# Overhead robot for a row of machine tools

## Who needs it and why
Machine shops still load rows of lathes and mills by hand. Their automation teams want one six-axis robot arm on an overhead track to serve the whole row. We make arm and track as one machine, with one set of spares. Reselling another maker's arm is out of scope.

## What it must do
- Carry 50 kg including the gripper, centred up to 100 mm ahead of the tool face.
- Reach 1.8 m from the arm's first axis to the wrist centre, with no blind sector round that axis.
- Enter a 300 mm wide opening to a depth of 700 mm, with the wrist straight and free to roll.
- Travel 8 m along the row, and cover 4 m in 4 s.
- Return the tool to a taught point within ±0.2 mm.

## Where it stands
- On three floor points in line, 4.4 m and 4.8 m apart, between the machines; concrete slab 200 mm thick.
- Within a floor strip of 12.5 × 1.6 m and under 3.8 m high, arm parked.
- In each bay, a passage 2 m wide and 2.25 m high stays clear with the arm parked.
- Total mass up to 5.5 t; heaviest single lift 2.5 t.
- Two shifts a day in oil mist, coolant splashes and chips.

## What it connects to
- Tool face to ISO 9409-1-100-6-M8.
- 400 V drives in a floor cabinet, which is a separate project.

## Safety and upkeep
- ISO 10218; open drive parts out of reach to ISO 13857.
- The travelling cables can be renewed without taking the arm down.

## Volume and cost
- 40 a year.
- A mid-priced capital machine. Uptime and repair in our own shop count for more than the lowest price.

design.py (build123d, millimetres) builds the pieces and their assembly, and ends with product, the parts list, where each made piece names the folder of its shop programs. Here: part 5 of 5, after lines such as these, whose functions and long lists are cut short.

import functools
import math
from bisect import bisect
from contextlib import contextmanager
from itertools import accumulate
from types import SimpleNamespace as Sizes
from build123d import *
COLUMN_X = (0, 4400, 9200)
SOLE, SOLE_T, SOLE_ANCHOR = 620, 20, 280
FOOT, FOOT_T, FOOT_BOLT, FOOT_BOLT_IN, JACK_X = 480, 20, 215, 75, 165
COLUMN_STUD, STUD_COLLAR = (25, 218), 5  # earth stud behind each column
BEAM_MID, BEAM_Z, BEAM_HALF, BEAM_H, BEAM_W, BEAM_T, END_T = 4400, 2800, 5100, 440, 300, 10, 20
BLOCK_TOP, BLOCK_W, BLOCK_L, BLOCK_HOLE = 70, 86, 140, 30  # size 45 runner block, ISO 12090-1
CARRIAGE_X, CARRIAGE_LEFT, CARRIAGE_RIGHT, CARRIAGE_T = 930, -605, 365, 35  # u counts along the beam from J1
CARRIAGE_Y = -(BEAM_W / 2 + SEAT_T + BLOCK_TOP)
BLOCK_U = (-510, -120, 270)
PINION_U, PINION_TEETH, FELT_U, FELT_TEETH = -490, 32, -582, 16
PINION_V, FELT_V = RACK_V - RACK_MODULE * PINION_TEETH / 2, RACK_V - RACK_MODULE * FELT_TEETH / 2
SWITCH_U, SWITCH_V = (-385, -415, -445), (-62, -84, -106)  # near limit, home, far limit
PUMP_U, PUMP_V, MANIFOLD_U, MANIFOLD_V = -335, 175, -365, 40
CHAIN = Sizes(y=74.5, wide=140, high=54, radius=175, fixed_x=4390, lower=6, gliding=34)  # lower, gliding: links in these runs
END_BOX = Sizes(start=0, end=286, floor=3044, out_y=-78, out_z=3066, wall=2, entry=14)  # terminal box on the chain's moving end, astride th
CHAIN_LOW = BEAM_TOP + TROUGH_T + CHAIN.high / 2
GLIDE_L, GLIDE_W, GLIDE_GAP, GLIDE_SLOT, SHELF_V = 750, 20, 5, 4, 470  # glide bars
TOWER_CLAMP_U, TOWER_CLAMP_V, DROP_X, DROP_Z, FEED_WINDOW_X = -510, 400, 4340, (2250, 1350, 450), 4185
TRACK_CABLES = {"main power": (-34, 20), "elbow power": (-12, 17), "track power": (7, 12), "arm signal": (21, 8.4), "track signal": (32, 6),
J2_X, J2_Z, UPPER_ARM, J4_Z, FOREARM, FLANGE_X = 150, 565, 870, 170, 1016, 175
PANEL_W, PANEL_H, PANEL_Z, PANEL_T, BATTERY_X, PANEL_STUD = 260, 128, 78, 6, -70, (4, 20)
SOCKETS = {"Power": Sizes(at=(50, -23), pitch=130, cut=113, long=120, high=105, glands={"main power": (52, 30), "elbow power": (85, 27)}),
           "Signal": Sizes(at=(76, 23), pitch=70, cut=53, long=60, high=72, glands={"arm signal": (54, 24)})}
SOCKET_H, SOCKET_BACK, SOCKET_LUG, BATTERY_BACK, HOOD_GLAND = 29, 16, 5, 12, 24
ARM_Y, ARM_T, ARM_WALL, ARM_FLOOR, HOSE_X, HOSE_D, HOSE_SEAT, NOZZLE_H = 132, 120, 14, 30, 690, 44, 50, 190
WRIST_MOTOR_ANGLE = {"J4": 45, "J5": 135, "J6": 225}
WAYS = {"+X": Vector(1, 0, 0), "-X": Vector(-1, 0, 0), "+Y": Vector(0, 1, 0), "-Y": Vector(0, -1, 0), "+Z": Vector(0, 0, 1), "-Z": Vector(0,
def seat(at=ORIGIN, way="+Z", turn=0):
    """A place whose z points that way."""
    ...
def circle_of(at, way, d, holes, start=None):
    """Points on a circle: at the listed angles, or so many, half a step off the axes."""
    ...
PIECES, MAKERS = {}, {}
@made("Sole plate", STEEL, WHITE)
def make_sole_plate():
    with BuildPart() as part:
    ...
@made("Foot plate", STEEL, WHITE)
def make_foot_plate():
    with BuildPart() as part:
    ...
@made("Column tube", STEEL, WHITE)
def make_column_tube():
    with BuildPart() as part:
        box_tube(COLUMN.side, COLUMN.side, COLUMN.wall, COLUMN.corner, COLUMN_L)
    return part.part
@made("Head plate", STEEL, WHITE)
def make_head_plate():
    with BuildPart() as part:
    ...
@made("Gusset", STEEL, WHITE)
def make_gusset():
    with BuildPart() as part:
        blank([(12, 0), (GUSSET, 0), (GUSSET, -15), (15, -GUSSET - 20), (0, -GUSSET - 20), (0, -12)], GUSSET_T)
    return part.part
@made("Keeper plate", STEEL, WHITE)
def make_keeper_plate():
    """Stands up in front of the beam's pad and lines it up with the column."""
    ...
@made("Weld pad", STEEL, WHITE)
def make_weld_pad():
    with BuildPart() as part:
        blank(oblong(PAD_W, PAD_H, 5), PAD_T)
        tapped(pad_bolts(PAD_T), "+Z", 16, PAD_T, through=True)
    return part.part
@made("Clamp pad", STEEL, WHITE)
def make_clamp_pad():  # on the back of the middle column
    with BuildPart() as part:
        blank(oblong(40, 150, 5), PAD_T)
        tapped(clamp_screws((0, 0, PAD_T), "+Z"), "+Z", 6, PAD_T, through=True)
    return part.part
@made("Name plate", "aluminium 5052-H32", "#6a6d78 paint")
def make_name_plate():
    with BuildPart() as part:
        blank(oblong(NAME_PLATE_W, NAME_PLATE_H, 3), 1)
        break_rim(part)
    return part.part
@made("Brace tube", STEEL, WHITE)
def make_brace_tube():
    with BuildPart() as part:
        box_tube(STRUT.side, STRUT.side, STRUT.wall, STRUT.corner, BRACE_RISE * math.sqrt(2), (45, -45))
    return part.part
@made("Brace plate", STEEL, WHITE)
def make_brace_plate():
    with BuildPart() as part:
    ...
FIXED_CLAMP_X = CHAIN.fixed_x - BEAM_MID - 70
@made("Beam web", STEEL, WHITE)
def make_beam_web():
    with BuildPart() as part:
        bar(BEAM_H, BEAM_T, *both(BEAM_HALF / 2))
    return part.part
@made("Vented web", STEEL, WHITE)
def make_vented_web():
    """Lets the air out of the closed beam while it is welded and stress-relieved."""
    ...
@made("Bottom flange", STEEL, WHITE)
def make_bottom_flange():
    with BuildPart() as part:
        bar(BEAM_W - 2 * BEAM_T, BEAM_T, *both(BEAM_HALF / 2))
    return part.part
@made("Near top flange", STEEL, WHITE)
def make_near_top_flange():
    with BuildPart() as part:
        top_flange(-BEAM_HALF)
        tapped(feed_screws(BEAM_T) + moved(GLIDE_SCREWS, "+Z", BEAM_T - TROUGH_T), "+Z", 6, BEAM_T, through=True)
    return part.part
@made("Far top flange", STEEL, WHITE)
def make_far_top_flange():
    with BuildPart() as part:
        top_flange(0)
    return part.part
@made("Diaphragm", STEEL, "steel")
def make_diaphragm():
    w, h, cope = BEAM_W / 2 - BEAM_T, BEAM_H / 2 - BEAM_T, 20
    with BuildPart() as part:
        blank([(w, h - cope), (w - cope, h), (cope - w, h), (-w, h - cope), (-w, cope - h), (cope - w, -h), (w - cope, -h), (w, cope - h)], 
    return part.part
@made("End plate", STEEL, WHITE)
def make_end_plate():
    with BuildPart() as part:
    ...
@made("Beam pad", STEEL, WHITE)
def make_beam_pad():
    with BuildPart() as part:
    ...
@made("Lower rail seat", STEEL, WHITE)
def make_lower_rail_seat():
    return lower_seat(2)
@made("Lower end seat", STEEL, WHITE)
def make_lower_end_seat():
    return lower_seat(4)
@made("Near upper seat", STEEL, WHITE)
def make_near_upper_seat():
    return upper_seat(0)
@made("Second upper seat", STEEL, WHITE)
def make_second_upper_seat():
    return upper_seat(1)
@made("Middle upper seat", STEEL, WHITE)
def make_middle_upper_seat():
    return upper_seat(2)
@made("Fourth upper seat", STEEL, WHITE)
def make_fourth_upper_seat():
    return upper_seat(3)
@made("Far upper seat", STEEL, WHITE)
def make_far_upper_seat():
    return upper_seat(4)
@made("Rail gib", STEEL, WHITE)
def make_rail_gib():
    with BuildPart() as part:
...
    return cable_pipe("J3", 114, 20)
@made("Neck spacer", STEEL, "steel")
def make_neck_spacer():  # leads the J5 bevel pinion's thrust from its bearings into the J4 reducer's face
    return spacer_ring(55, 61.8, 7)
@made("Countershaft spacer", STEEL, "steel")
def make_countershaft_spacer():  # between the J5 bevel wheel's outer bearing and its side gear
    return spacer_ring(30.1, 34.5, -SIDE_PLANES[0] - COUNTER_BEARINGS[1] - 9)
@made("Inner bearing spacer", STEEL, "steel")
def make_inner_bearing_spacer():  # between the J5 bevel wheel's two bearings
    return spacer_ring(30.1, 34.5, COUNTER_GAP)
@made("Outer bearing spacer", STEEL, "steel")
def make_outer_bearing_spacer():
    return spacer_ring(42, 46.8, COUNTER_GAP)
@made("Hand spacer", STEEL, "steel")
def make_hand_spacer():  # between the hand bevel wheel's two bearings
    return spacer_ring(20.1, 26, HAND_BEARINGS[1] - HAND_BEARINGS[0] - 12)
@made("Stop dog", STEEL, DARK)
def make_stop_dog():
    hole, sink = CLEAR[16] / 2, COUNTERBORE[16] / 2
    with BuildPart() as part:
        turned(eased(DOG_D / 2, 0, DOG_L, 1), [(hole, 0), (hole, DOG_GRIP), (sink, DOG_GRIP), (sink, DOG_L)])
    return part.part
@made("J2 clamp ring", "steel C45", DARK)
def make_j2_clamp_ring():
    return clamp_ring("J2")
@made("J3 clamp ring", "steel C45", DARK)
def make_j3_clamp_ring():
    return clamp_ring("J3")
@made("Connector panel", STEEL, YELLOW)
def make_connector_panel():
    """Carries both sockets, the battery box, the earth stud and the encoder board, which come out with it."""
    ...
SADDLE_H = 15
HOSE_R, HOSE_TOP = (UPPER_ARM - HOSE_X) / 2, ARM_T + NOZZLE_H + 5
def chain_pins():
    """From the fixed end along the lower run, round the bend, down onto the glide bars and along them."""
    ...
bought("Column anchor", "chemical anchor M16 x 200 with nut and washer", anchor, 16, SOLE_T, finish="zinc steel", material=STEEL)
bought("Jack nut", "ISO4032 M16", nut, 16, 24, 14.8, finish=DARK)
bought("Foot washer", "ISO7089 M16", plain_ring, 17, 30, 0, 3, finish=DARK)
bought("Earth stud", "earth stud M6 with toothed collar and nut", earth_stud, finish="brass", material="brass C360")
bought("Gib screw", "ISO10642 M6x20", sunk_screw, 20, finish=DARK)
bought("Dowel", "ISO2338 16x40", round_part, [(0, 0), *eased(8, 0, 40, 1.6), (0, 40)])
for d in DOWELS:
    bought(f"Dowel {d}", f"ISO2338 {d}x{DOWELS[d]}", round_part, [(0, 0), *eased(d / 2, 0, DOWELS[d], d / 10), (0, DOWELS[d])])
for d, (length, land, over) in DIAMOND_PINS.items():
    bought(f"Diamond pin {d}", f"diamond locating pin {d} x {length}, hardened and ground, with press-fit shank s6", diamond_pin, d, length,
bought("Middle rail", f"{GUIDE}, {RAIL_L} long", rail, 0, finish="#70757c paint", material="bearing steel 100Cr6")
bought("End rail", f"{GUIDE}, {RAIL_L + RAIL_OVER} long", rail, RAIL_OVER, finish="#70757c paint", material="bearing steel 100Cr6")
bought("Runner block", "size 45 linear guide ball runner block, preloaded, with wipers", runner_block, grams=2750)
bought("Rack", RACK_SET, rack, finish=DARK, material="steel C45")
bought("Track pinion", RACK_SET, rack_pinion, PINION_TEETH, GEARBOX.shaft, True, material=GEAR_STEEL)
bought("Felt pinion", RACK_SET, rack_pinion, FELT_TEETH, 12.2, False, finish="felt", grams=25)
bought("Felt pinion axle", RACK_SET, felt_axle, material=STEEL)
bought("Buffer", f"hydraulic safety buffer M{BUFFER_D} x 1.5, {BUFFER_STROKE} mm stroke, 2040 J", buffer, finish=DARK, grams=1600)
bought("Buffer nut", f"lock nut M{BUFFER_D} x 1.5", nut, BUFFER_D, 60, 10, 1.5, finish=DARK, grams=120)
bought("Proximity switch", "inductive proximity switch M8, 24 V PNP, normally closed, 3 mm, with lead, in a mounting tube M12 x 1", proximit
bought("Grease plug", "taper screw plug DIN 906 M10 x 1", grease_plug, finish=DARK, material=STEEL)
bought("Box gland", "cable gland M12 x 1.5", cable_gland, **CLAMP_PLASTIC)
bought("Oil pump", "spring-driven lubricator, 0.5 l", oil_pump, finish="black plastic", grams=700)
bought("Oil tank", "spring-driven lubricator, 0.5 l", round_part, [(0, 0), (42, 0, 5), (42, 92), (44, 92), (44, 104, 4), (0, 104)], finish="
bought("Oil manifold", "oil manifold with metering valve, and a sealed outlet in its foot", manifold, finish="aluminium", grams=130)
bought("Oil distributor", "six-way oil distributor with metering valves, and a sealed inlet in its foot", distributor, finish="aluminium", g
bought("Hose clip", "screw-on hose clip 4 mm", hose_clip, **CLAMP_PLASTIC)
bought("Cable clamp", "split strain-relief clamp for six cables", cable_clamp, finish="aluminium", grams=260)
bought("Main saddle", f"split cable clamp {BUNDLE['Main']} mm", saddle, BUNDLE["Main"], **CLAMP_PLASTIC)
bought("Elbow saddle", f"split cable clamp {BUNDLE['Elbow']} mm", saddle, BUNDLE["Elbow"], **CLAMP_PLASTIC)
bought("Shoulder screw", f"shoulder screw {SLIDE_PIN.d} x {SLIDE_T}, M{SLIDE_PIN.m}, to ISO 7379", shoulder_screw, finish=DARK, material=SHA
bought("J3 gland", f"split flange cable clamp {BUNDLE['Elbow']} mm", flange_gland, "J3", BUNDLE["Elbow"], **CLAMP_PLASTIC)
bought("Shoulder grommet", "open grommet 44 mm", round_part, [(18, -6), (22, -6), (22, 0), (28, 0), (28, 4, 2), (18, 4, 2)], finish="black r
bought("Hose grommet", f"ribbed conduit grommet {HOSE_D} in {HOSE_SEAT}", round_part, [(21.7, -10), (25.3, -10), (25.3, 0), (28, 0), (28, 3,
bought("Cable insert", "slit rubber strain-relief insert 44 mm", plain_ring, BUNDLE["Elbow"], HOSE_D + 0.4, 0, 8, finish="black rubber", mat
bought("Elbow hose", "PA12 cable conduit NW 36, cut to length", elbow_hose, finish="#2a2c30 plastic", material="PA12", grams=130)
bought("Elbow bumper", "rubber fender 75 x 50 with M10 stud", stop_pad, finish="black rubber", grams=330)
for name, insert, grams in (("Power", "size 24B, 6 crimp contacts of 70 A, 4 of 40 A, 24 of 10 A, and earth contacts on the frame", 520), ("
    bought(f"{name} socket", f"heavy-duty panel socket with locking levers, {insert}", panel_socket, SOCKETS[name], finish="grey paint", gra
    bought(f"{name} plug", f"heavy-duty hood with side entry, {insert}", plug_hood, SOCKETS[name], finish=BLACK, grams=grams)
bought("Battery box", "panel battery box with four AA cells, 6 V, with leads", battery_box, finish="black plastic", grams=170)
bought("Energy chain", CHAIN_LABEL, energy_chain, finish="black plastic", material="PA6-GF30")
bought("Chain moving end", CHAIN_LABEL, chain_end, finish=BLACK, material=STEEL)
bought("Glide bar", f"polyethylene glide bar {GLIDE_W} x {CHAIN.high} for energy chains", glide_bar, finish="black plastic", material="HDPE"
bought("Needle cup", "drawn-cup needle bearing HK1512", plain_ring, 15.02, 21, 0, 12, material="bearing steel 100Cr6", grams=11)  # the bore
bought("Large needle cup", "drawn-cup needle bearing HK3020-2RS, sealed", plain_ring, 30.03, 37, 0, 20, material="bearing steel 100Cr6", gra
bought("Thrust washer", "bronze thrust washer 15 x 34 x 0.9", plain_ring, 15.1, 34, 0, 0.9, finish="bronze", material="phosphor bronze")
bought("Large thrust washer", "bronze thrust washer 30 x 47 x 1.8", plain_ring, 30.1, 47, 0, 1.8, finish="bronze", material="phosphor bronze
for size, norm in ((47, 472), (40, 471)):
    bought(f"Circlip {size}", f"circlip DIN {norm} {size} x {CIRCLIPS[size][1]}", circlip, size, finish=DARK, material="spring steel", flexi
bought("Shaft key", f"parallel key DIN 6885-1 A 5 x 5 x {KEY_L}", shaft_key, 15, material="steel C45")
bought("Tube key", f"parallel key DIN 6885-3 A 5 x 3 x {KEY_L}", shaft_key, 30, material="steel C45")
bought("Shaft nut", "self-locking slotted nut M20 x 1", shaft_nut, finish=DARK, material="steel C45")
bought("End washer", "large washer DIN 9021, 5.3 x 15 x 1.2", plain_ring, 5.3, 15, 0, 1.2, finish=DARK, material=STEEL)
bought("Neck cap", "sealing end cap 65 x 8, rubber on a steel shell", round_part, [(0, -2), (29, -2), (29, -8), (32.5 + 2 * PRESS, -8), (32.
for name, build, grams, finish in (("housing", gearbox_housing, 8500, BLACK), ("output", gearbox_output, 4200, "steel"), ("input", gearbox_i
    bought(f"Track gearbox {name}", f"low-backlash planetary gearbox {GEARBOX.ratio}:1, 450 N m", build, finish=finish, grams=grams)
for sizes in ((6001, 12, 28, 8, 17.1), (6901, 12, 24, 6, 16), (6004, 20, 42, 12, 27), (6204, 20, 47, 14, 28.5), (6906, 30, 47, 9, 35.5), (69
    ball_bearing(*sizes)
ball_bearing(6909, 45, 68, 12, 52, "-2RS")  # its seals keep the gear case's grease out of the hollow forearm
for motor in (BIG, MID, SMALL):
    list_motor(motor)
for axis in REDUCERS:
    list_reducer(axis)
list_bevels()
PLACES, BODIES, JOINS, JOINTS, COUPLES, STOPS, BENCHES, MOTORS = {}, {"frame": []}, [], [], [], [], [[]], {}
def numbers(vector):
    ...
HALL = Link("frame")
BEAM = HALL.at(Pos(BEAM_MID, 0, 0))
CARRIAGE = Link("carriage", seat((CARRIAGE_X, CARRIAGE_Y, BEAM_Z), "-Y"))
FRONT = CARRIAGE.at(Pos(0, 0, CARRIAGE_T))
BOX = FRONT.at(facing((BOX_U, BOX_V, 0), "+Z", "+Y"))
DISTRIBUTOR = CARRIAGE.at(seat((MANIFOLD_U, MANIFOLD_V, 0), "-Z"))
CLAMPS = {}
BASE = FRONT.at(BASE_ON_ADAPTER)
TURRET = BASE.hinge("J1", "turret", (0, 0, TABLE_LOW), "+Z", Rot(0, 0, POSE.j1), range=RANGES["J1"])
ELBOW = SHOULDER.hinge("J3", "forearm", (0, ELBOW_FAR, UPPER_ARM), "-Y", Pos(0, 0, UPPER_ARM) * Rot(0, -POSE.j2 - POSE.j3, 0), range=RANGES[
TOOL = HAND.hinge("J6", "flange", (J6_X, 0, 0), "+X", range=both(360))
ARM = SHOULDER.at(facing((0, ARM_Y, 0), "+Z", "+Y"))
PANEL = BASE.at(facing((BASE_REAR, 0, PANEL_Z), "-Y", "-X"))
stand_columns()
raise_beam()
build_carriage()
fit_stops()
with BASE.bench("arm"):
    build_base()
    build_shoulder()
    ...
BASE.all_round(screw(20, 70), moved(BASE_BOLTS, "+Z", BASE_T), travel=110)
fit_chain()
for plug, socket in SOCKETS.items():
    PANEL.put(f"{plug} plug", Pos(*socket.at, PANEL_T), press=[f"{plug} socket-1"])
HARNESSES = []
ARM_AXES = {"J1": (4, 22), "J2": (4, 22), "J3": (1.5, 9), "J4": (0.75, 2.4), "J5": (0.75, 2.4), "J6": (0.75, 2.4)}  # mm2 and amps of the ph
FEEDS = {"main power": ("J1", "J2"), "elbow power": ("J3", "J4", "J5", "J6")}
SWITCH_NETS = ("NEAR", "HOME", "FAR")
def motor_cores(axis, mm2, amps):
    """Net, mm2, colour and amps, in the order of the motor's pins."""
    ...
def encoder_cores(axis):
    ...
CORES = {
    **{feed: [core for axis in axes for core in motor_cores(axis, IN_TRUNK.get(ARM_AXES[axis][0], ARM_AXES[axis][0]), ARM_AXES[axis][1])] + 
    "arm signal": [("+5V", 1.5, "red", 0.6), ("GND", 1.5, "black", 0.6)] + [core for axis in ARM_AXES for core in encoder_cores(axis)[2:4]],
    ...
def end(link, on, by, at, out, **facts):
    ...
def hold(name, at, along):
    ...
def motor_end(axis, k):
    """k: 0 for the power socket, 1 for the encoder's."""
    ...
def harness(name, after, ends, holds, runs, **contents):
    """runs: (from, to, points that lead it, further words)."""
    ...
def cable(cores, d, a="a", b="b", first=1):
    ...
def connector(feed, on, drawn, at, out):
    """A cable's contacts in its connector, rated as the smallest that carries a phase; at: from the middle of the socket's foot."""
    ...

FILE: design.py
def wire_track():
    pins, h, turn = chain_pins()[0], CHAIN.high / 2, Vector(BEAM_MID + FIXED_CLAMP_X - 14, 235, CHAIN_LOW)
    hoods = {feed: connector(feed, f"{name} socket-1", f"{name} plug-1", (s.long / 2 + HOOD_GLAND, 0, z), "+X") for name, s in SOCKETS.items() for feed, (z, _) in s.glands.items()}
    goals = {
        "main power": (hoods["main power"], [(-490, 290, 45), (-470, 185, 100), (-385, 140, 126), (-300, 200, 126), (-282, 325, 108), (-222, 395, 96)]),
        "elbow power": (hoods["elbow power"], [(-512, 290, 55), (-480, 195, 124), (-395, 160, 150), (-322, 220, 150), (-300, 350, 128), (-228, 428, 100)]),
        "arm signal": (hoods["arm signal"], [(-535, 290, 60), (-490, 205, 146), (-400, 180, 170), (-330, 235, 172), (-300, 340, 158), (-225, 402, 144)]),
        "track power": (motor_end("track", 0), [(-517, 325, 70), (-490, 285, 185)]),
        "track signal": (motor_end("track", 1), [(-546, 310, 70), (-526, 250, 195)]),
        "switches": ({"board": "Switch board-1", "ref": "J1", "fitted_in_place": True}, [(-562, 250, 50), (-570, 60, 70)]),
    }
    for name, (place, d) in TRACK_CABLES.items():
        x, r, across = DROP_X - place, turn.Y - CHAIN.y + place, Vector(0, -place, 0)
        ends = {"a": {"by": "open", "at": [x, 800, d / 2 + 1], "out": [0, -1, 0]}, "b": end(HALL, "Chain moving end-1", "lead", pins[-1] + across - Vector(26, 0, 0), "+X")}
        clamps = {clamp: hold(clamp, (0, place, h), "-X") for clamp in ("column 3", "column 2", "column 1", "fixed")}
        harness(f"Chain {name}", None, ends, clamps, [
            ("a", "column 3", [[x, 450, 15], [x, 240, 110], [x, 180, 300]], {}), ("column 3", "column 2", [], {}), ("column 2", "column 1", [], {}),
            ("column 1", "fixed", HALL.points((x - 30, 235, 2500), (turn.X - r + 10, 360, 2880), (turn.X - r, 325, CHAIN_LOW - 38), *circle_of(turn, "+Z", 2 * r, (180, 225))), {}),
            ("fixed", "b", [numbers(p + across) for p in pins[1:-1]], {"chain": True}),
        ], cables=[cable(CORES[name], d)])
        x, y, (goal, way) = CARRIAGE_X + TOWER_CLAMP_U - place, END_BOX.out_y + place, goals[name]
        ends = {"a": end(HALL, "Chain moving end-1", "lead", (END_BOX.end + END_BOX.entry, y, END_BOX.out_z), "+X"), "b": goal}
        rise = [[x - 50, y + 4, END_BOX.out_z + 35], [x + 5, y + 12, BEAM_Z + TOWER_CLAMP_V], [x + 5, (y + CARRIAGE_Y) / 2 - 30, BEAM_Z + SHELF_V + 70]]
        clamps, runs = {"tower": hold("tower", (0, place, h), "+X")}, [("a", "tower", rise, {})]
        if name == "switches":
            clamps["gland"] = {"by": "Box gland-1", "at": BOX.point(Vector(BOX_GLAND) + (0, 0, 6)), "along": BOX.way("+Z")}
            runs += [("tower", "gland", FRONT.points(*way), {}), ("gland", "b", FRONT.points((-558, -92, 62)), {})]
        else:
            runs += [("tower", "b", FRONT.points(*way), {})]
        harness(f"Carriage {name}", CLAMPS["tower"].name * (name == "switches"), ends, clamps, runs, cables=[cable(CORES[name], d)])
    for k, (net, u, v) in enumerate(zip(SWITCH_NETS, SWITCH_U, SWITCH_V)):
        ends = {"a": {"board": "Switch board-1", "ref": f"J{k + 2}", "keyed": "label and length of lead"}, "b": end(FRONT, f"Proximity switch-{k + 1}", "lead", (u, v, 14), "+Z")}
        cores = [("SENSOR_24V", 0.14, "brown", 0.03), ("0V", 0.14, "blue", 0.03), (net, 0.14, "black", 0.02)]
        harness(f"{net.title()} switch lead", "Switch board-1", ends, {}, [("a", "b", FRONT.points(((u - 486) / 2, v, 70 - 6 * k)), {})], cables=[{**cable(cores, 3.3), "kind": "3x0.14 cable"}])
    for k, x in enumerate(COLUMN_X):
        at = Vector(*COLUMN_STUD, SOLE_T + FOOT_T + STUD_COLLAR) + (x, 0, 0)
        ends = {"a": {"by": "open", "at": [at.X, 420, 4], "out": [0, -1, 0]}, "b": end(HALL, f"Earth stud-{k + 1}", "ring M6", at, "+Y", row=[0, 0, 1])}
        harness(f"Column {k + 1} earth", None, ends, {}, [("a", "b", [[at.X, 310, 34]], {})], wires=[["PE", "a.1", "b.1", "6 mm2 green-yellow"]])


OIL_WAYS = [((-365, -20), (-430, -42), (-560, -70)), ((-358, 92), (-415, 100)), ((-310, -50), (-215, -95)), ((-295, 105), (-80, 100)), ((-270, -22), (160, -50)), ((-270, 95), (310, 80))]


def lay_oil_hoses():
    hose = [{"kind": "PU hose 4x2.5", "d": 4, "from": "a", "to": "b"}]
    port = lambda v: end(FRONT, "Oil manifold-1", "fitting", (MANIFOLD_U, MANIFOLD_V + v, 30), "+Z")
    for name, a, b, way in (
        ("Oil feed", end(FRONT, "Oil pump-1", "fitting", (PUMP_U, PUMP_V - 38, 30), "-Y"), port(14), [(-335, 92, 50), (-350, 68, 78)]),
        ("Oil line", port(-14), end(FRONT, "Felt pinion axle-1", "fitting", (FELT_U, FELT_V, 10), "+Z"), [(-392, 50, 78), (-420, 112, 50), (-500, 126, 36), (-585, 115, 48)]),
    ):
        harness(name, "Oil manifold-1", {"a": a, "b": b}, {}, [("a", "b", FRONT.points(*way), {})], cables=hose)
    for k, at in enumerate(BLOCKS):
        side, name, x = (-1, 1)[k % 2], ("lower", "upper")[k % 2], OUTLETS_X[k // 2]
        runner = CARRIAGE.at(seat(at - Vector(0, 0, BLOCK_TOP), turn=90 - 90 * side))
        ends = {"a": end(DISTRIBUTOR, "Oil distributor-1", "fitting", (x, -18 * side, HOSE_Z), (0, -side, 0), after="Oil distributor-1"), "b": end(runner, f"Runner block-{len(BLOCKS) - 1 - 2 * (k // 2) + k % 2}", "fitting", BLOCK_FITTING, "-Y")}
        first, *rest = CARRIAGE.points(*((u, v, -HOSE_Z - 4) for u, v in OIL_WAYS[k]))
        clip = {"clip": hold(f"{name} hose", (0, 0, HOSE_Z), "+X")} if at.X == BLOCK_U[-1] else {}
        runs = [("a", "clip", [first], {}), ("clip", "b", rest, {})] if clip else [("a", "b", [first, *rest], {})]
        harness(f"Oil to {name} block {k // 2 + 1}", "@carriage", ends, clip, runs, cables=hose)


def wire_arm():
    socket = lambda feed, name, x=0: connector(feed, "Connector panel-1", f"{name} socket-1", (x, 0, -SOCKET_BACK), "-Z")
    header = lambda ref, **facts: {"board": "Encoder board-1", "ref": ref, **facts}
    harness("Signal jumper", "Encoder board-1", {"a": socket("arm signal", "Signal"), "b": header("J1")}, {}, [("a", "b", BASE.points((-235, -66, 101), (-212, 5, 98)), {"cover": "twisted"})],
            wires=[[net, f"a.{k + 1}", f"b.{k + 1}", f"AWG24 {colour}", amps] for k, (net, _, colour, amps) in enumerate(CORES["arm signal"])])
    harness("Battery lead", "Encoder board-1", {"a": end(PANEL, "Battery box-1", "lead", (BATTERY_X, 0, PANEL_T - BATTERY_BACK), "-Z"), "b": header("J4")}, {}, [("a", "b", BASE.points((-276, 66, 58), (-262, 60, 36), (-243, 54, 46)), {"cover": "twisted"})],
            wires=[["CELLS", "a.1", "b.1", "AWG24 red", 0.01], ["GND", "a.2", "b.2", "AWG24 black", 0.01]])
    earth = end(PANEL, f"Earth stud-{len(PLACES['Earth stud'])}", "ring M6", (*PANEL_STUD, -STUD_COLLAR), "-Y", row=PANEL.way("-Z"))
    ends = {"main power": socket("main power", "Power", -27), "elbow power": socket("elbow power", "Power", 27), "earth": earth, "low": header("J2", keyed="label and colour"), "high": header("J3", keyed="label and colour")}
    ends |= {f"{axis} {kind}": {**motor_end(axis, k), "keyed": "label and length of lead"} for axis in ARM_AXES for k, kind in enumerate(("motor", "encoder"))}
    holds = {name: hold(name, (0, 0, SADDLE_H), "+X") for name in ("base", "J1", "turret", "shoulder")} | {"J3": hold("J3", (0, 0, 6), "+Z")}
    holds |= {"hose": hold("hose", (0, 0, 4), "+Z"), "fork": {"at": ELBOW.point((-58, -10, 85)), "along": ELBOW.way("+Z")}}
    sleeve = {"cover": "sleeve"}
    runs = [
        # These have slack for the panel to be drawn out
        ("main power", "base", BASE.points((-215, -30, 50), (-140, -70, 24), (-50, -22, 20), (-6, -2, 52)), {"cover": "ties"}),
        ("elbow power", "base", BASE.points((-205, -88, 52), (-110, -125, 26), (-25, -62, 20), (-2, -8, 52)), {"cover": "ties"}),
        ("main power", "earth", BASE.points((-250, -16, 46), (-262, 2, 48)), {}),
        ("low", "base", BASE.points((-195, 90, 66), (-130, 95, 30), (-50, 28, 22), (-6, 3, 55)), {"cover": "ties"}),
        ("high", "base", BASE.points((-190, 96, 90), (-105, 135, 45), (-22, 66, 22), (-2, 8, 55)), {"cover": "ties"}),
        # Where J1 and J3 twist them, the wires lie loose. Their clamps are shut with each joint at the middle of its range: 182 degrees each way on 0.47 m, and 153 on 0.42 m.
        ("base", "J1", TURRET.points((8, 0, 200), (-4, 0, 300), (-62, 0, 450)), {}),
        ("J1", "J1 motor", TURRET.points((-112, -14, 626), (-160, -26, 570), (-200, -40, 450), (-196, -72, 402)), sleeve),
        ("J1", "J1 encoder", TURRET.points((-106, -18, 612), (-142, -40, 570), (-190, -100, 450), (-180, -132, 402)), {}),
        ("J1", "J2 motor", TURRET.points((-118, -4, 626), (-150, -14, 550), (-90, -26, 400), (20, -28, 345), (95, -45, 345), (122, -78, 375)), sleeve),
        ("J1", "J2 encoder", TURRET.points((-108, -6, 612), (-135, -18, 550), (-85, -32, 420), (20, -34, 328), (110, -58, 328), (168, -80, 375)), {}),
        ("J1", "turret", TURRET.points((-125, 6, 638), (-178, 16, 560), (-135, 36, 420), (-40, 80, 360), (-2, 135, 360)), sleeve),
        ("turret", "shoulder", TURRET.points((0, 295, 368), (45, 380, 450), (128, 362, 548)) + ARM.points((0, 0, 145), (14, 0, 68)), sleeve),
        ("shoulder", "hose", ARM.points((300, 10, 55), (HOSE_X - 90, 0, 44), (HOSE_X - 18, 0, 58)), sleeve),
        ("hose", "J3", ARM.points(*circle_of((HOSE_X + HOSE_R, 0, HOSE_TOP), "-Y", 2 * HOSE_R, range(180, -1, -30)), (UPPER_ARM, 0, 100), (UPPER_ARM, 0, 0)), {}),
        ("J3", "J3 motor", ELBOW.points((-35, -12, -12), (-82, -25, -5)), {"cover": "ties"}),
        ("J3", "J3 encoder", ELBOW.points((-35, -8, 18), (-78, -24, 36)), {}),
        ("J3", "fork", ELBOW.points((-12, -18, 16), (-42, -18, 52)), {"cover": "ties"}),
        *(("fork", f"{axis} {kind}", [], facts) for axis in WRIST_MOTOR_ANGLE for kind, facts in (("motor", {"cover": "ties"}), ("encoder", {}))),
    ]
    wires = [[net, f"{feed}.{6 * j + k + 1}", f"{axis} motor.{k + 1}", f"{mm2} mm2 PTFE flex {colour}", amps]
             for feed, axes in FEEDS.items() for j, axis in enumerate(axes) for k, (net, mm2, colour, amps) in enumerate(motor_cores(axis, *ARM_AXES[axis]))]
    wires += [["PE", f"main power.{len(CORES['main power'])}", "earth.1", "4 mm2 PTFE flex green-yellow"]]
    cables = [cable(encoder_cores(axis), 4.7, ("low", "high")[j // 3], f"{axis} encoder", 5 * (j % 3) + 1) for j, axis in enumerate(ARM_AXES)]
    harness("Arm", ARM_JOINED, ends, holds, runs, wires=wires, cables=cables)


wire_track()
lay_oil_hoses()
wire_arm()

# Rated and peak at the joint: motor torque x ratio x 0.8 (less behind bevel gears), and no more than the reducer bears; the track's amplifier holds its motor to 20 N m. Then speed.
RATINGS = {"track": (3300, 9000, 1500), "J1": (3690, 9200, 175), "J2": (3100, 7750, 175), "J3": (1176, 2940, 175), "J4": (210, 520, 250), "J5": (208, 500, 250), "J6": (135, 320, 355)}
SHOW = [
    {"move": {"track": 1100, "J1": 6, "J2": 60, "J3": 40, "J5": -30}, "seconds": 1.3},
    {"move": {"J2": 115, "J3": 55, "J5": 25, "J6": 90}, "seconds": 1},
    {"move": {"track": 2400, "J1": 80, "J2": 60, "J3": 60, "J4": 120, "J5": -70, "J6": -180}, "seconds": 1.3},
    {"move": {"track": 5000, "J1": 40, "J4": 0, "J5": 60, "J6": 200}, "seconds": 2},
    {"move": {"J1": 30, "J2": 120, "J3": 70, "J5": 10}, "seconds": 1},
]


def copies(piece):
    return [place * MAKERS[piece]() for place in PLACES[piece]]


def facts_of(piece):
    """A piece's entry, with the threads that its features cut."""
    threads = []
    for f in MAKERS[piece].features:
        if f.kind == "stud":
            threads.append({"male": True, "d": f.m, "pitch": f.pitch, "from": [0, 0, f.z1], "to": [0, 0, f.z0]})
        elif f.kind == "hole" and f.tap:
            threads += [{"male": False, "d": f.tap, "pitch": f.pitch, "from": numbers(p), "to": numbers(p - WAYS[f.way] * f.thread)} for p in f.points]
    return {**PIECES[piece], "threads": threads} if threads and not PIECES[piece].get("bought", "").startswith("ISO") else PIECES[piece]


if __name__ == "__main__":
    assembly = Compound(children=[
        *copies("Sole plate"),  # Sole plate
        *copies("Column anchor"),  # Column anchor
        *copies("Foot plate"),  # Foot plate
        *copies("Column tube"),  # Column tube
        *copies("Head plate"),  # Head plate
        *copies("Gusset"),  # Gusset
        *copies("Weld pad"),  # Weld pad
        *copies("Jack nut"),  # Jack nut
        *copies("Screw M16x50"),  # Screw M16x50
        *copies("Foot washer"),  # Foot washer
        *copies("Screw M16x40"),  # Screw M16x40
        *copies("Earth stud"),  # Earth stud
        *copies("Name plate"),  # Name plate
        *copies("Clamp pad"),  # Clamp pad
        *copies("Bottom flange"),  # Bottom flange
        *copies("Vented web"),  # Vented web
        *copies("Beam web"),  # Beam web
        *copies("Diaphragm"),  # Diaphragm
        *copies("Near top flange"),  # Near top flange
        *copies("Far top flange"),  # Far top flange
        *copies("End plate"),  # End plate
        *copies("Lower end seat"),  # Lower end seat
        *copies("Near upper seat"),  # Near upper seat
        *copies("Lower rail seat"),  # Lower rail seat
        *copies("Second upper seat"),  # Second upper seat
        *copies("Middle upper seat"),  # Middle upper seat
        *copies("Fourth upper seat"),  # Fourth upper seat
        *copies("Far upper seat"),  # Far upper seat
        *copies("Beam pad"),  # Beam pad
        *copies("Switch cam"),  # Switch cam
        *copies("Screw M16x45"),  # Screw M16x45
        *copies("Keeper plate"),  # Keeper plate
        *copies("Screw M12x30"),  # Screw M12x30
        *copies("Brace tube"),  # Brace tube
        *copies("Brace plate"),  # Brace plate
        *copies("Screw M16x30"),  # Screw M16x30
        *copies("Middle rail"),  # Middle rail
        *copies("End rail"),  # End rail
        *copies("Rail gib"),  # Rail gib
        *copies("Gib screw"),  # Gib screw
        *copies("Screw M12x35"),  # Screw M12x35
        *copies("Rack"),  # Rack
        *copies("Screw M8x35"),  # Screw M8x35
        *copies("Dowel 8"),  # Dowel 8
        *copies("Near trough"),  # Near trough
        *copies("Chain guide"),  # Chain guide
        *copies("Screw M6x16"),  # Screw M6x16
        *copies("Feed trough"),  # Feed trough
        *copies("Far trough"),  # Far trough
        *copies("Glide bar"),  # Glide bar
        *copies("Screw M6x30"),  # Screw M6x30
        *copies("Runner block"),  # Runner block
        *copies("Carriage plate"),  # Carriage plate
        *copies("Felt pinion axle"),  # Felt pinion axle
        *copies("Felt pinion"),  # Felt pinion
        *copies("Oil distributor"),  # Oil distributor
        *copies("Hose clip"),  # Hose clip
        *copies("Screw M4x10"),  # Screw M4x10
        *copies("Screw M10x35"),  # Screw M10x35
        *copies("Proximity switch"),  # Proximity switch
        *copies("Switch board spacer"),  # Switch board spacer
        *copies("Switch board"),  # Switch board
        *copies("Screw M3x6"),  # Screw M3x6
        *copies("Oil pump"),  # Oil pump
        *copies("Oil tank"),  # Oil tank
        *copies("Oil manifold"),  # Oil manifold
        *copies("Gearbox bush"),  # Gearbox bush
        *copies("Track gearbox housing"),  # Track gearbox housing
        *copies("Track gearbox output"),  # Track gearbox output
        *copies("Track gearbox input"),  # Track gearbox input
        *copies("Track pinion"),  # Track pinion
        *copies("Big motor housing"),  # Big motor housing
        *copies("Big motor stator"),  # Big motor stator
        *copies("Big motor brake"),  # Big motor brake
        *copies("Big motor red encoder"),  # Big motor red encoder
        *copies("Big motor rotor"),  # Big motor rotor
        *copies("Big motor bearing"),  # Big motor bearing
        *copies("O-ring 126"),  # O-ring 126
        *copies("Screw M10x30"),  # Screw M10x30
        *copies("Dowel"),  # Dowel
        *copies("Diamond pin 16"),  # Diamond pin 16
        *copies("Adapter plate"),  # Adapter plate
        *copies("Junction box"),  # Junction box
        *copies("Box gland"),  # Box gland
        *copies("Stop bracket"),  # Stop bracket
        *copies("Stop rib"),  # Stop rib
        *copies("Screw M12x55"),  # Screw M12x55
        *copies("Buffer"),  # Buffer
        *copies("Buffer nut"),  # Buffer nut
        *copies("Turret"),  # Turret
        *copies("J1 cable pipe"),  # J1 cable pipe
        *copies("Shoulder housing"),  # Shoulder housing
        *copies("Screw M20x70"),  # Screw M20x70
        *copies("Grease plug"),  # Grease plug
        *copies("Stop dog"),  # Stop dog
        *copies("Screw M16x70"),  # Screw M16x70
        *copies("Main saddle"),  # Main saddle
        *copies("J1 reducer case"),  # J1 reducer case
        *copies("J1 reducer output"),  # J1 reducer output
        *copies("J1 reducer input"),  # J1 reducer input
        *copies("J1 reducer lip seal"),  # J1 reducer lip seal
        *copies("J1 reducer carrier"),  # J1 reducer carrier
        *copies("J1 reducer main bearing"),  # J1 reducer main bearing
        *copies("J1 reducer disc"),  # J1 reducer disc
        *copies("J1 reducer crank"),  # J1 reducer crank
        *copies("O-ring 286"),  # O-ring 286
        *copies("Screw M12x90"),  # Screw M12x90
        *copies("Dowel 10"),  # Dowel 10
        *copies("Diamond pin 10"),  # Diamond pin 10
        *copies("Base"),  # Base
        *copies("J1 pipe seal"),  # J1 pipe seal

        *copies("Saddle block"),  # Saddle block
        *copies("Screw M6x35"),  # Screw M6x35
        *copies("Screw M12x45"),  # Screw M12x45
        *copies("Stop slide"),  # Stop slide
        *copies("Shoulder screw"),  # Shoulder screw
        *copies("Connector panel"),  # Connector panel
        *copies("Battery box"),  # Battery box
        *copies("Power socket"),  # Power socket
        *copies("Signal socket"),  # Signal socket
        *copies("Encoder board spacer"),  # Encoder board spacer
        *copies("Encoder board"),  # Encoder board
        *copies("Screw M5x16"),  # Screw M5x16
        *copies("Big motor encoder"),  # Big motor encoder
        *copies("J1 pinion"),  # J1 pinion
        *copies("Set screw M6x6"),  # Set screw M6x6
        *copies("Saddle post"),  # Saddle post
        *copies("Screw M6x100"),  # Screw M6x100
        *copies("Elbow saddle"),  # Elbow saddle
        *copies("J2 reducer case"),  # J2 reducer case
        *copies("J2 reducer output"),  # J2 reducer output
        *copies("J2 reducer input"),  # J2 reducer input
        *copies("J2 reducer lip seal"),  # J2 reducer lip seal
        *copies("J2 reducer carrier"),  # J2 reducer carrier
        *copies("J2 reducer main bearing"),  # J2 reducer main bearing
        *copies("J2 reducer disc"),  # J2 reducer disc
        *copies("J2 reducer crank"),  # J2 reducer crank
        *copies("O-ring 296"),  # O-ring 296
        *copies("Screw M12x75"),  # Screw M12x75
        *copies("Upper arm"),  # Upper arm
        *copies("J3 pipe seal"),  # J3 pipe seal
        *copies("J2 clamp ring"),  # J2 clamp ring
        *copies("Screw M12x50"),  # Screw M12x50
        *copies("Elbow casing"),  # Elbow casing
        *copies("J3 cable pipe"),  # J3 cable pipe
        *copies("J3 reducer case"),  # J3 reducer case
        *copies("J3 reducer output"),  # J3 reducer output
        *copies("J3 reducer input"),  # J3 reducer input
        *copies("J3 reducer lip seal"),  # J3 reducer lip seal
        *copies("J3 reducer carrier"),  # J3 reducer carrier
        *copies("J3 reducer main bearing"),  # J3 reducer main bearing
        *copies("J3 reducer disc"),  # J3 reducer disc
        *copies("J3 reducer crank"),  # J3 reducer crank
        *copies("O-ring 200"),  # O-ring 200
        *copies("Screw M10x50"),  # Screw M10x50
        *copies("J3 gland"),  # J3 gland
        *copies("Elbow motor housing"),  # Elbow motor housing
        *copies("Elbow motor stator"),  # Elbow motor stator
        *copies("Elbow motor brake"),  # Elbow motor brake
        *copies("Elbow motor encoder"),  # Elbow motor encoder
        *copies("Elbow motor rotor"),  # Elbow motor rotor
        *copies("Elbow motor bearing"),  # Elbow motor bearing
        *copies("O-ring 106"),  # O-ring 106
        *copies("J3 pinion"),  # J3 pinion
        *copies("Set screw M4x4"),  # Set screw M4x4
        *copies("Screw M8x25"),  # Screw M8x25
        *copies("Elbow bumper"),  # Elbow bumper
        *copies("Gear case"),  # Gear case
        *copies("J6 drive shaft"),  # J6 drive shaft
        *copies("Shaft key"),  # Shaft key
        *copies("J6 wheel"),  # J6 wheel
        *copies("Bearing 6901 inner"),  # Bearing 6901 inner
        *copies("Bearing 6901 outer"),  # Bearing 6901 outer
        *copies("J5 drive tube"),  # J5 drive tube
        *copies("Tube key"),  # Tube key
        *copies("J5 wheel"),  # J5 wheel
        *copies("Needle cup"),  # Needle cup
        *copies("Large thrust washer"),  # Large thrust washer
        *copies("J4 drive tube"),  # J4 drive tube
        *copies("J4 wheel"),  # J4 wheel
        *copies("Large needle cup"),  # Large needle cup
        *copies("Bearing 6909 inner"),  # Bearing 6909 inner
        *copies("Bearing 6909 outer"),  # Bearing 6909 outer
        *copies("Wrist motor housing"),  # Wrist motor housing
        *copies("Wrist motor stator"),  # Wrist motor stator
        *copies("Wrist motor brake"),  # Wrist motor brake
        *copies("Wrist motor encoder"),  # Wrist motor encoder
        *copies("Wrist motor rotor"),  # Wrist motor rotor
        *copies("Wrist motor bearing"),  # Wrist motor bearing
        *copies("O-ring 76"),  # O-ring 76
        *copies("J4 pinion"),  # J4 pinion
        *copies("Set screw M4x10"),  # Set screw M4x10
        *copies("Screw M6x20"),  # Screw M6x20
        *copies("J5 pinion"),  # J5 pinion
        *copies("J6 pinion"),  # J6 pinion
        *copies("Screw M8x70"),  # Screw M8x70
        *copies("Dowel 6"),  # Dowel 6
        *copies("Diamond pin 6"),  # Diamond pin 6
        *copies("Forearm"),  # Forearm
        *copies("J4 pipe seal"),  # J4 pipe seal
        *copies("Screw M8x30"),  # Screw M8x30
        *copies("J4 reducer case"),  # J4 reducer case
        *copies("J4 reducer output"),  # J4 reducer output
        *copies("J4 reducer input"),  # J4 reducer input
        *copies("J4 reducer lip seal"),  # J4 reducer lip seal
        *copies("J4 reducer carrier"),  # J4 reducer carrier
        *copies("J4 reducer main bearing"),  # J4 reducer main bearing
        *copies("J4 reducer disc"),  # J4 reducer disc
        *copies("J4 reducer crank"),  # J4 reducer crank
        *copies("O-ring 144"),  # O-ring 144
        *copies("Screw M6x50"),  # Screw M6x50
        *copies("J5 bevel pinion"),  # J5 bevel pinion
        *copies("Bearing 6001 inner"),  # Bearing 6001 inner
        *copies("Bearing 6001 outer"),  # Bearing 6001 outer
        *copies("Shim 40"),  # Shim 40
        *copies("Bearing 6908 inner"),  # Bearing 6908 inner
        *copies("Bearing 6908 outer"),  # Bearing 6908 outer
        *copies("Circlip 40"),  # Circlip 40
        *copies("Neck spacer"),  # Neck spacer
        *copies("Shim 12"),  # Shim 12
        *copies("Neck bevel pinion"),  # Neck bevel pinion
        *copies("End washer"),  # End washer
        *copies("Screw M5x12"),  # Screw M5x12
        *copies("Wrist housing"),  # Wrist housing
        *copies("Bearing 6906 inner"),  # Bearing 6906 inner
        *copies("Bearing 6906 outer"),  # Bearing 6906 outer
        *copies("Outer bearing spacer"),  # Outer bearing spacer
        *copies("Inner bearing spacer"),  # Inner bearing spacer
        *copies("Circlip 47"),  # Circlip 47
        *copies("J5 bevel wheel"),  # J5 bevel wheel
        *copies("Shim 30"),  # Shim 30
        *copies("Countershaft spacer"),  # Countershaft spacer
        *copies("Thrust washer"),  # Thrust washer
        *copies("Neck bevel wheel"),  # Neck bevel wheel
        *copies("Idler axle"),  # Idler axle
        *copies("J5 reducer case"),  # J5 reducer case
        *copies("J5 reducer output"),  # J5 reducer output
        *copies("J5 reducer input"),  # J5 reducer input
        *copies("J5 reducer lip seal"),  # J5 reducer lip seal
        *copies("J5 reducer carrier"),  # J5 reducer carrier
        *copies("J5 reducer main bearing"),  # J5 reducer main bearing
        *copies("J5 reducer disc"),  # J5 reducer disc
        *copies("J5 reducer crank"),  # J5 reducer crank
        *copies("O-ring 118"),  # O-ring 118
        *copies("Screw M5x30"),  # Screw M5x30
        *copies("J5 side gear"),  # J5 side gear
        *copies("Cross shaft"),  # Cross shaft
        *copies("J6 side gear"),  # J6 side gear
        *copies("Hand bevel pinion"),  # Hand bevel pinion
        *copies("Idler gear"),  # Idler gear
        *copies("Side cover"),  # Side cover
        *copies("Neck cap"),  # Neck cap
        *copies("Hand housing"),  # Hand housing
        *copies("Screw M6x80"),  # Screw M6x80
        *copies("Hand bevel wheel"),  # Hand bevel wheel
        *copies("Shim 20"),  # Shim 20
        *copies("Bearing 6004 inner"),  # Bearing 6004 inner
        *copies("Bearing 6004 outer"),  # Bearing 6004 outer
        *copies("Hand spacer"),  # Hand spacer
        *copies("Bearing 6204 inner"),  # Bearing 6204 inner
        *copies("Bearing 6204 outer"),  # Bearing 6204 outer
        *copies("Shaft nut"),  # Shaft nut
        *copies("J6 reducer case"),  # J6 reducer case
        *copies("J6 reducer output"),  # J6 reducer output
        *copies("J6 reducer input"),  # J6 reducer input
        *copies("J6 reducer lip seal"),  # J6 reducer lip seal
        *copies("J6 reducer carrier"),  # J6 reducer carrier
        *copies("J6 reducer main bearing"),  # J6 reducer main bearing
        *copies("J6 reducer disc"),  # J6 reducer disc
        *copies("J6 reducer crank"),  # J6 reducer crank
        *copies("O-ring 110"),  # O-ring 110
        *copies("Screw M5x35"),  # Screw M5x35
        *copies("Tool flange"),  # Tool flange
        *copies("Screw M8x12"),  # Screw M8x12
        *copies("J3 clamp ring"),  # J3 clamp ring
        *copies("Screw M6x40"),  # Screw M6x40
        *copies("Shoulder cover"),  # Shoulder cover
        *copies("Hose nozzle"),  # Hose nozzle
        *copies("Shoulder grommet"),  # Shoulder grommet
        *copies("Cable insert"),  # Cable insert
        *copies("Hose grommet"),  # Hose grommet
        *copies("Elbow hose"),  # Elbow hose
        *copies("Elbow cover"),  # Elbow cover
        *copies("Motor hood"),  # Motor hood
        *copies("Screw M6x25"),  # Screw M6x25
        *copies("Cable clamp"),  # Cable clamp
        *copies("Screw M6x55"),  # Screw M6x55
        *copies("Energy chain"),  # Energy chain
        *copies("Chain moving end"),  # Chain moving end
        *copies("Cable tower"),  # Cable tower
        *copies("Box lid"),  # Box lid
        *copies("Screw M6x110"),  # Screw M6x110
        *copies("Power plug"),  # Power plug
        *copies("Signal plug"),  # Signal plug
    ])

    product = {
        "name": "Wall-mounted six-axis robot on an overhead track",
        "yearly": 40,
        "pieces": {piece: facts_of(piece) for piece in PLACES},
        "bodies": BODIES,
        "joins": JOINS,
        "joints": JOINTS,
        "couples": COUPLES,
        "stops": STOPS,
        "drives": [{"joint": axis, "by": [MOTORS[axis].housing, MOTORS[axis].rotor], "rated": rated, "peak": peak, "speed": speed, "brake": True, **{"J5": {"with": "J4"}, "J6": {"with": "J5"}}.get(axis, {})}
                   for axis, (rated, peak, speed) in RATINGS.items()],
        "tools": [{"on": "Tool flange-1", "at": TOOL.point((FLANGE_X, 0, 0)), "payload_kg": 50}],
        "harnesses": HARNESSES,
        "order": BENCHES[0],
        "show": SHOW,
        "stands": False,
        "mounted": [name for name in BODIES["frame"] if name.startswith(("Sole plate", "Column anchor"))],
        "spec": {"grams": 4_300_000, "volts": 400, "mates": [["Tool flange-1", "PCD 100"]]},  # the mass is an estimate: arm 560 kg, with carriage, beam and columns
    }
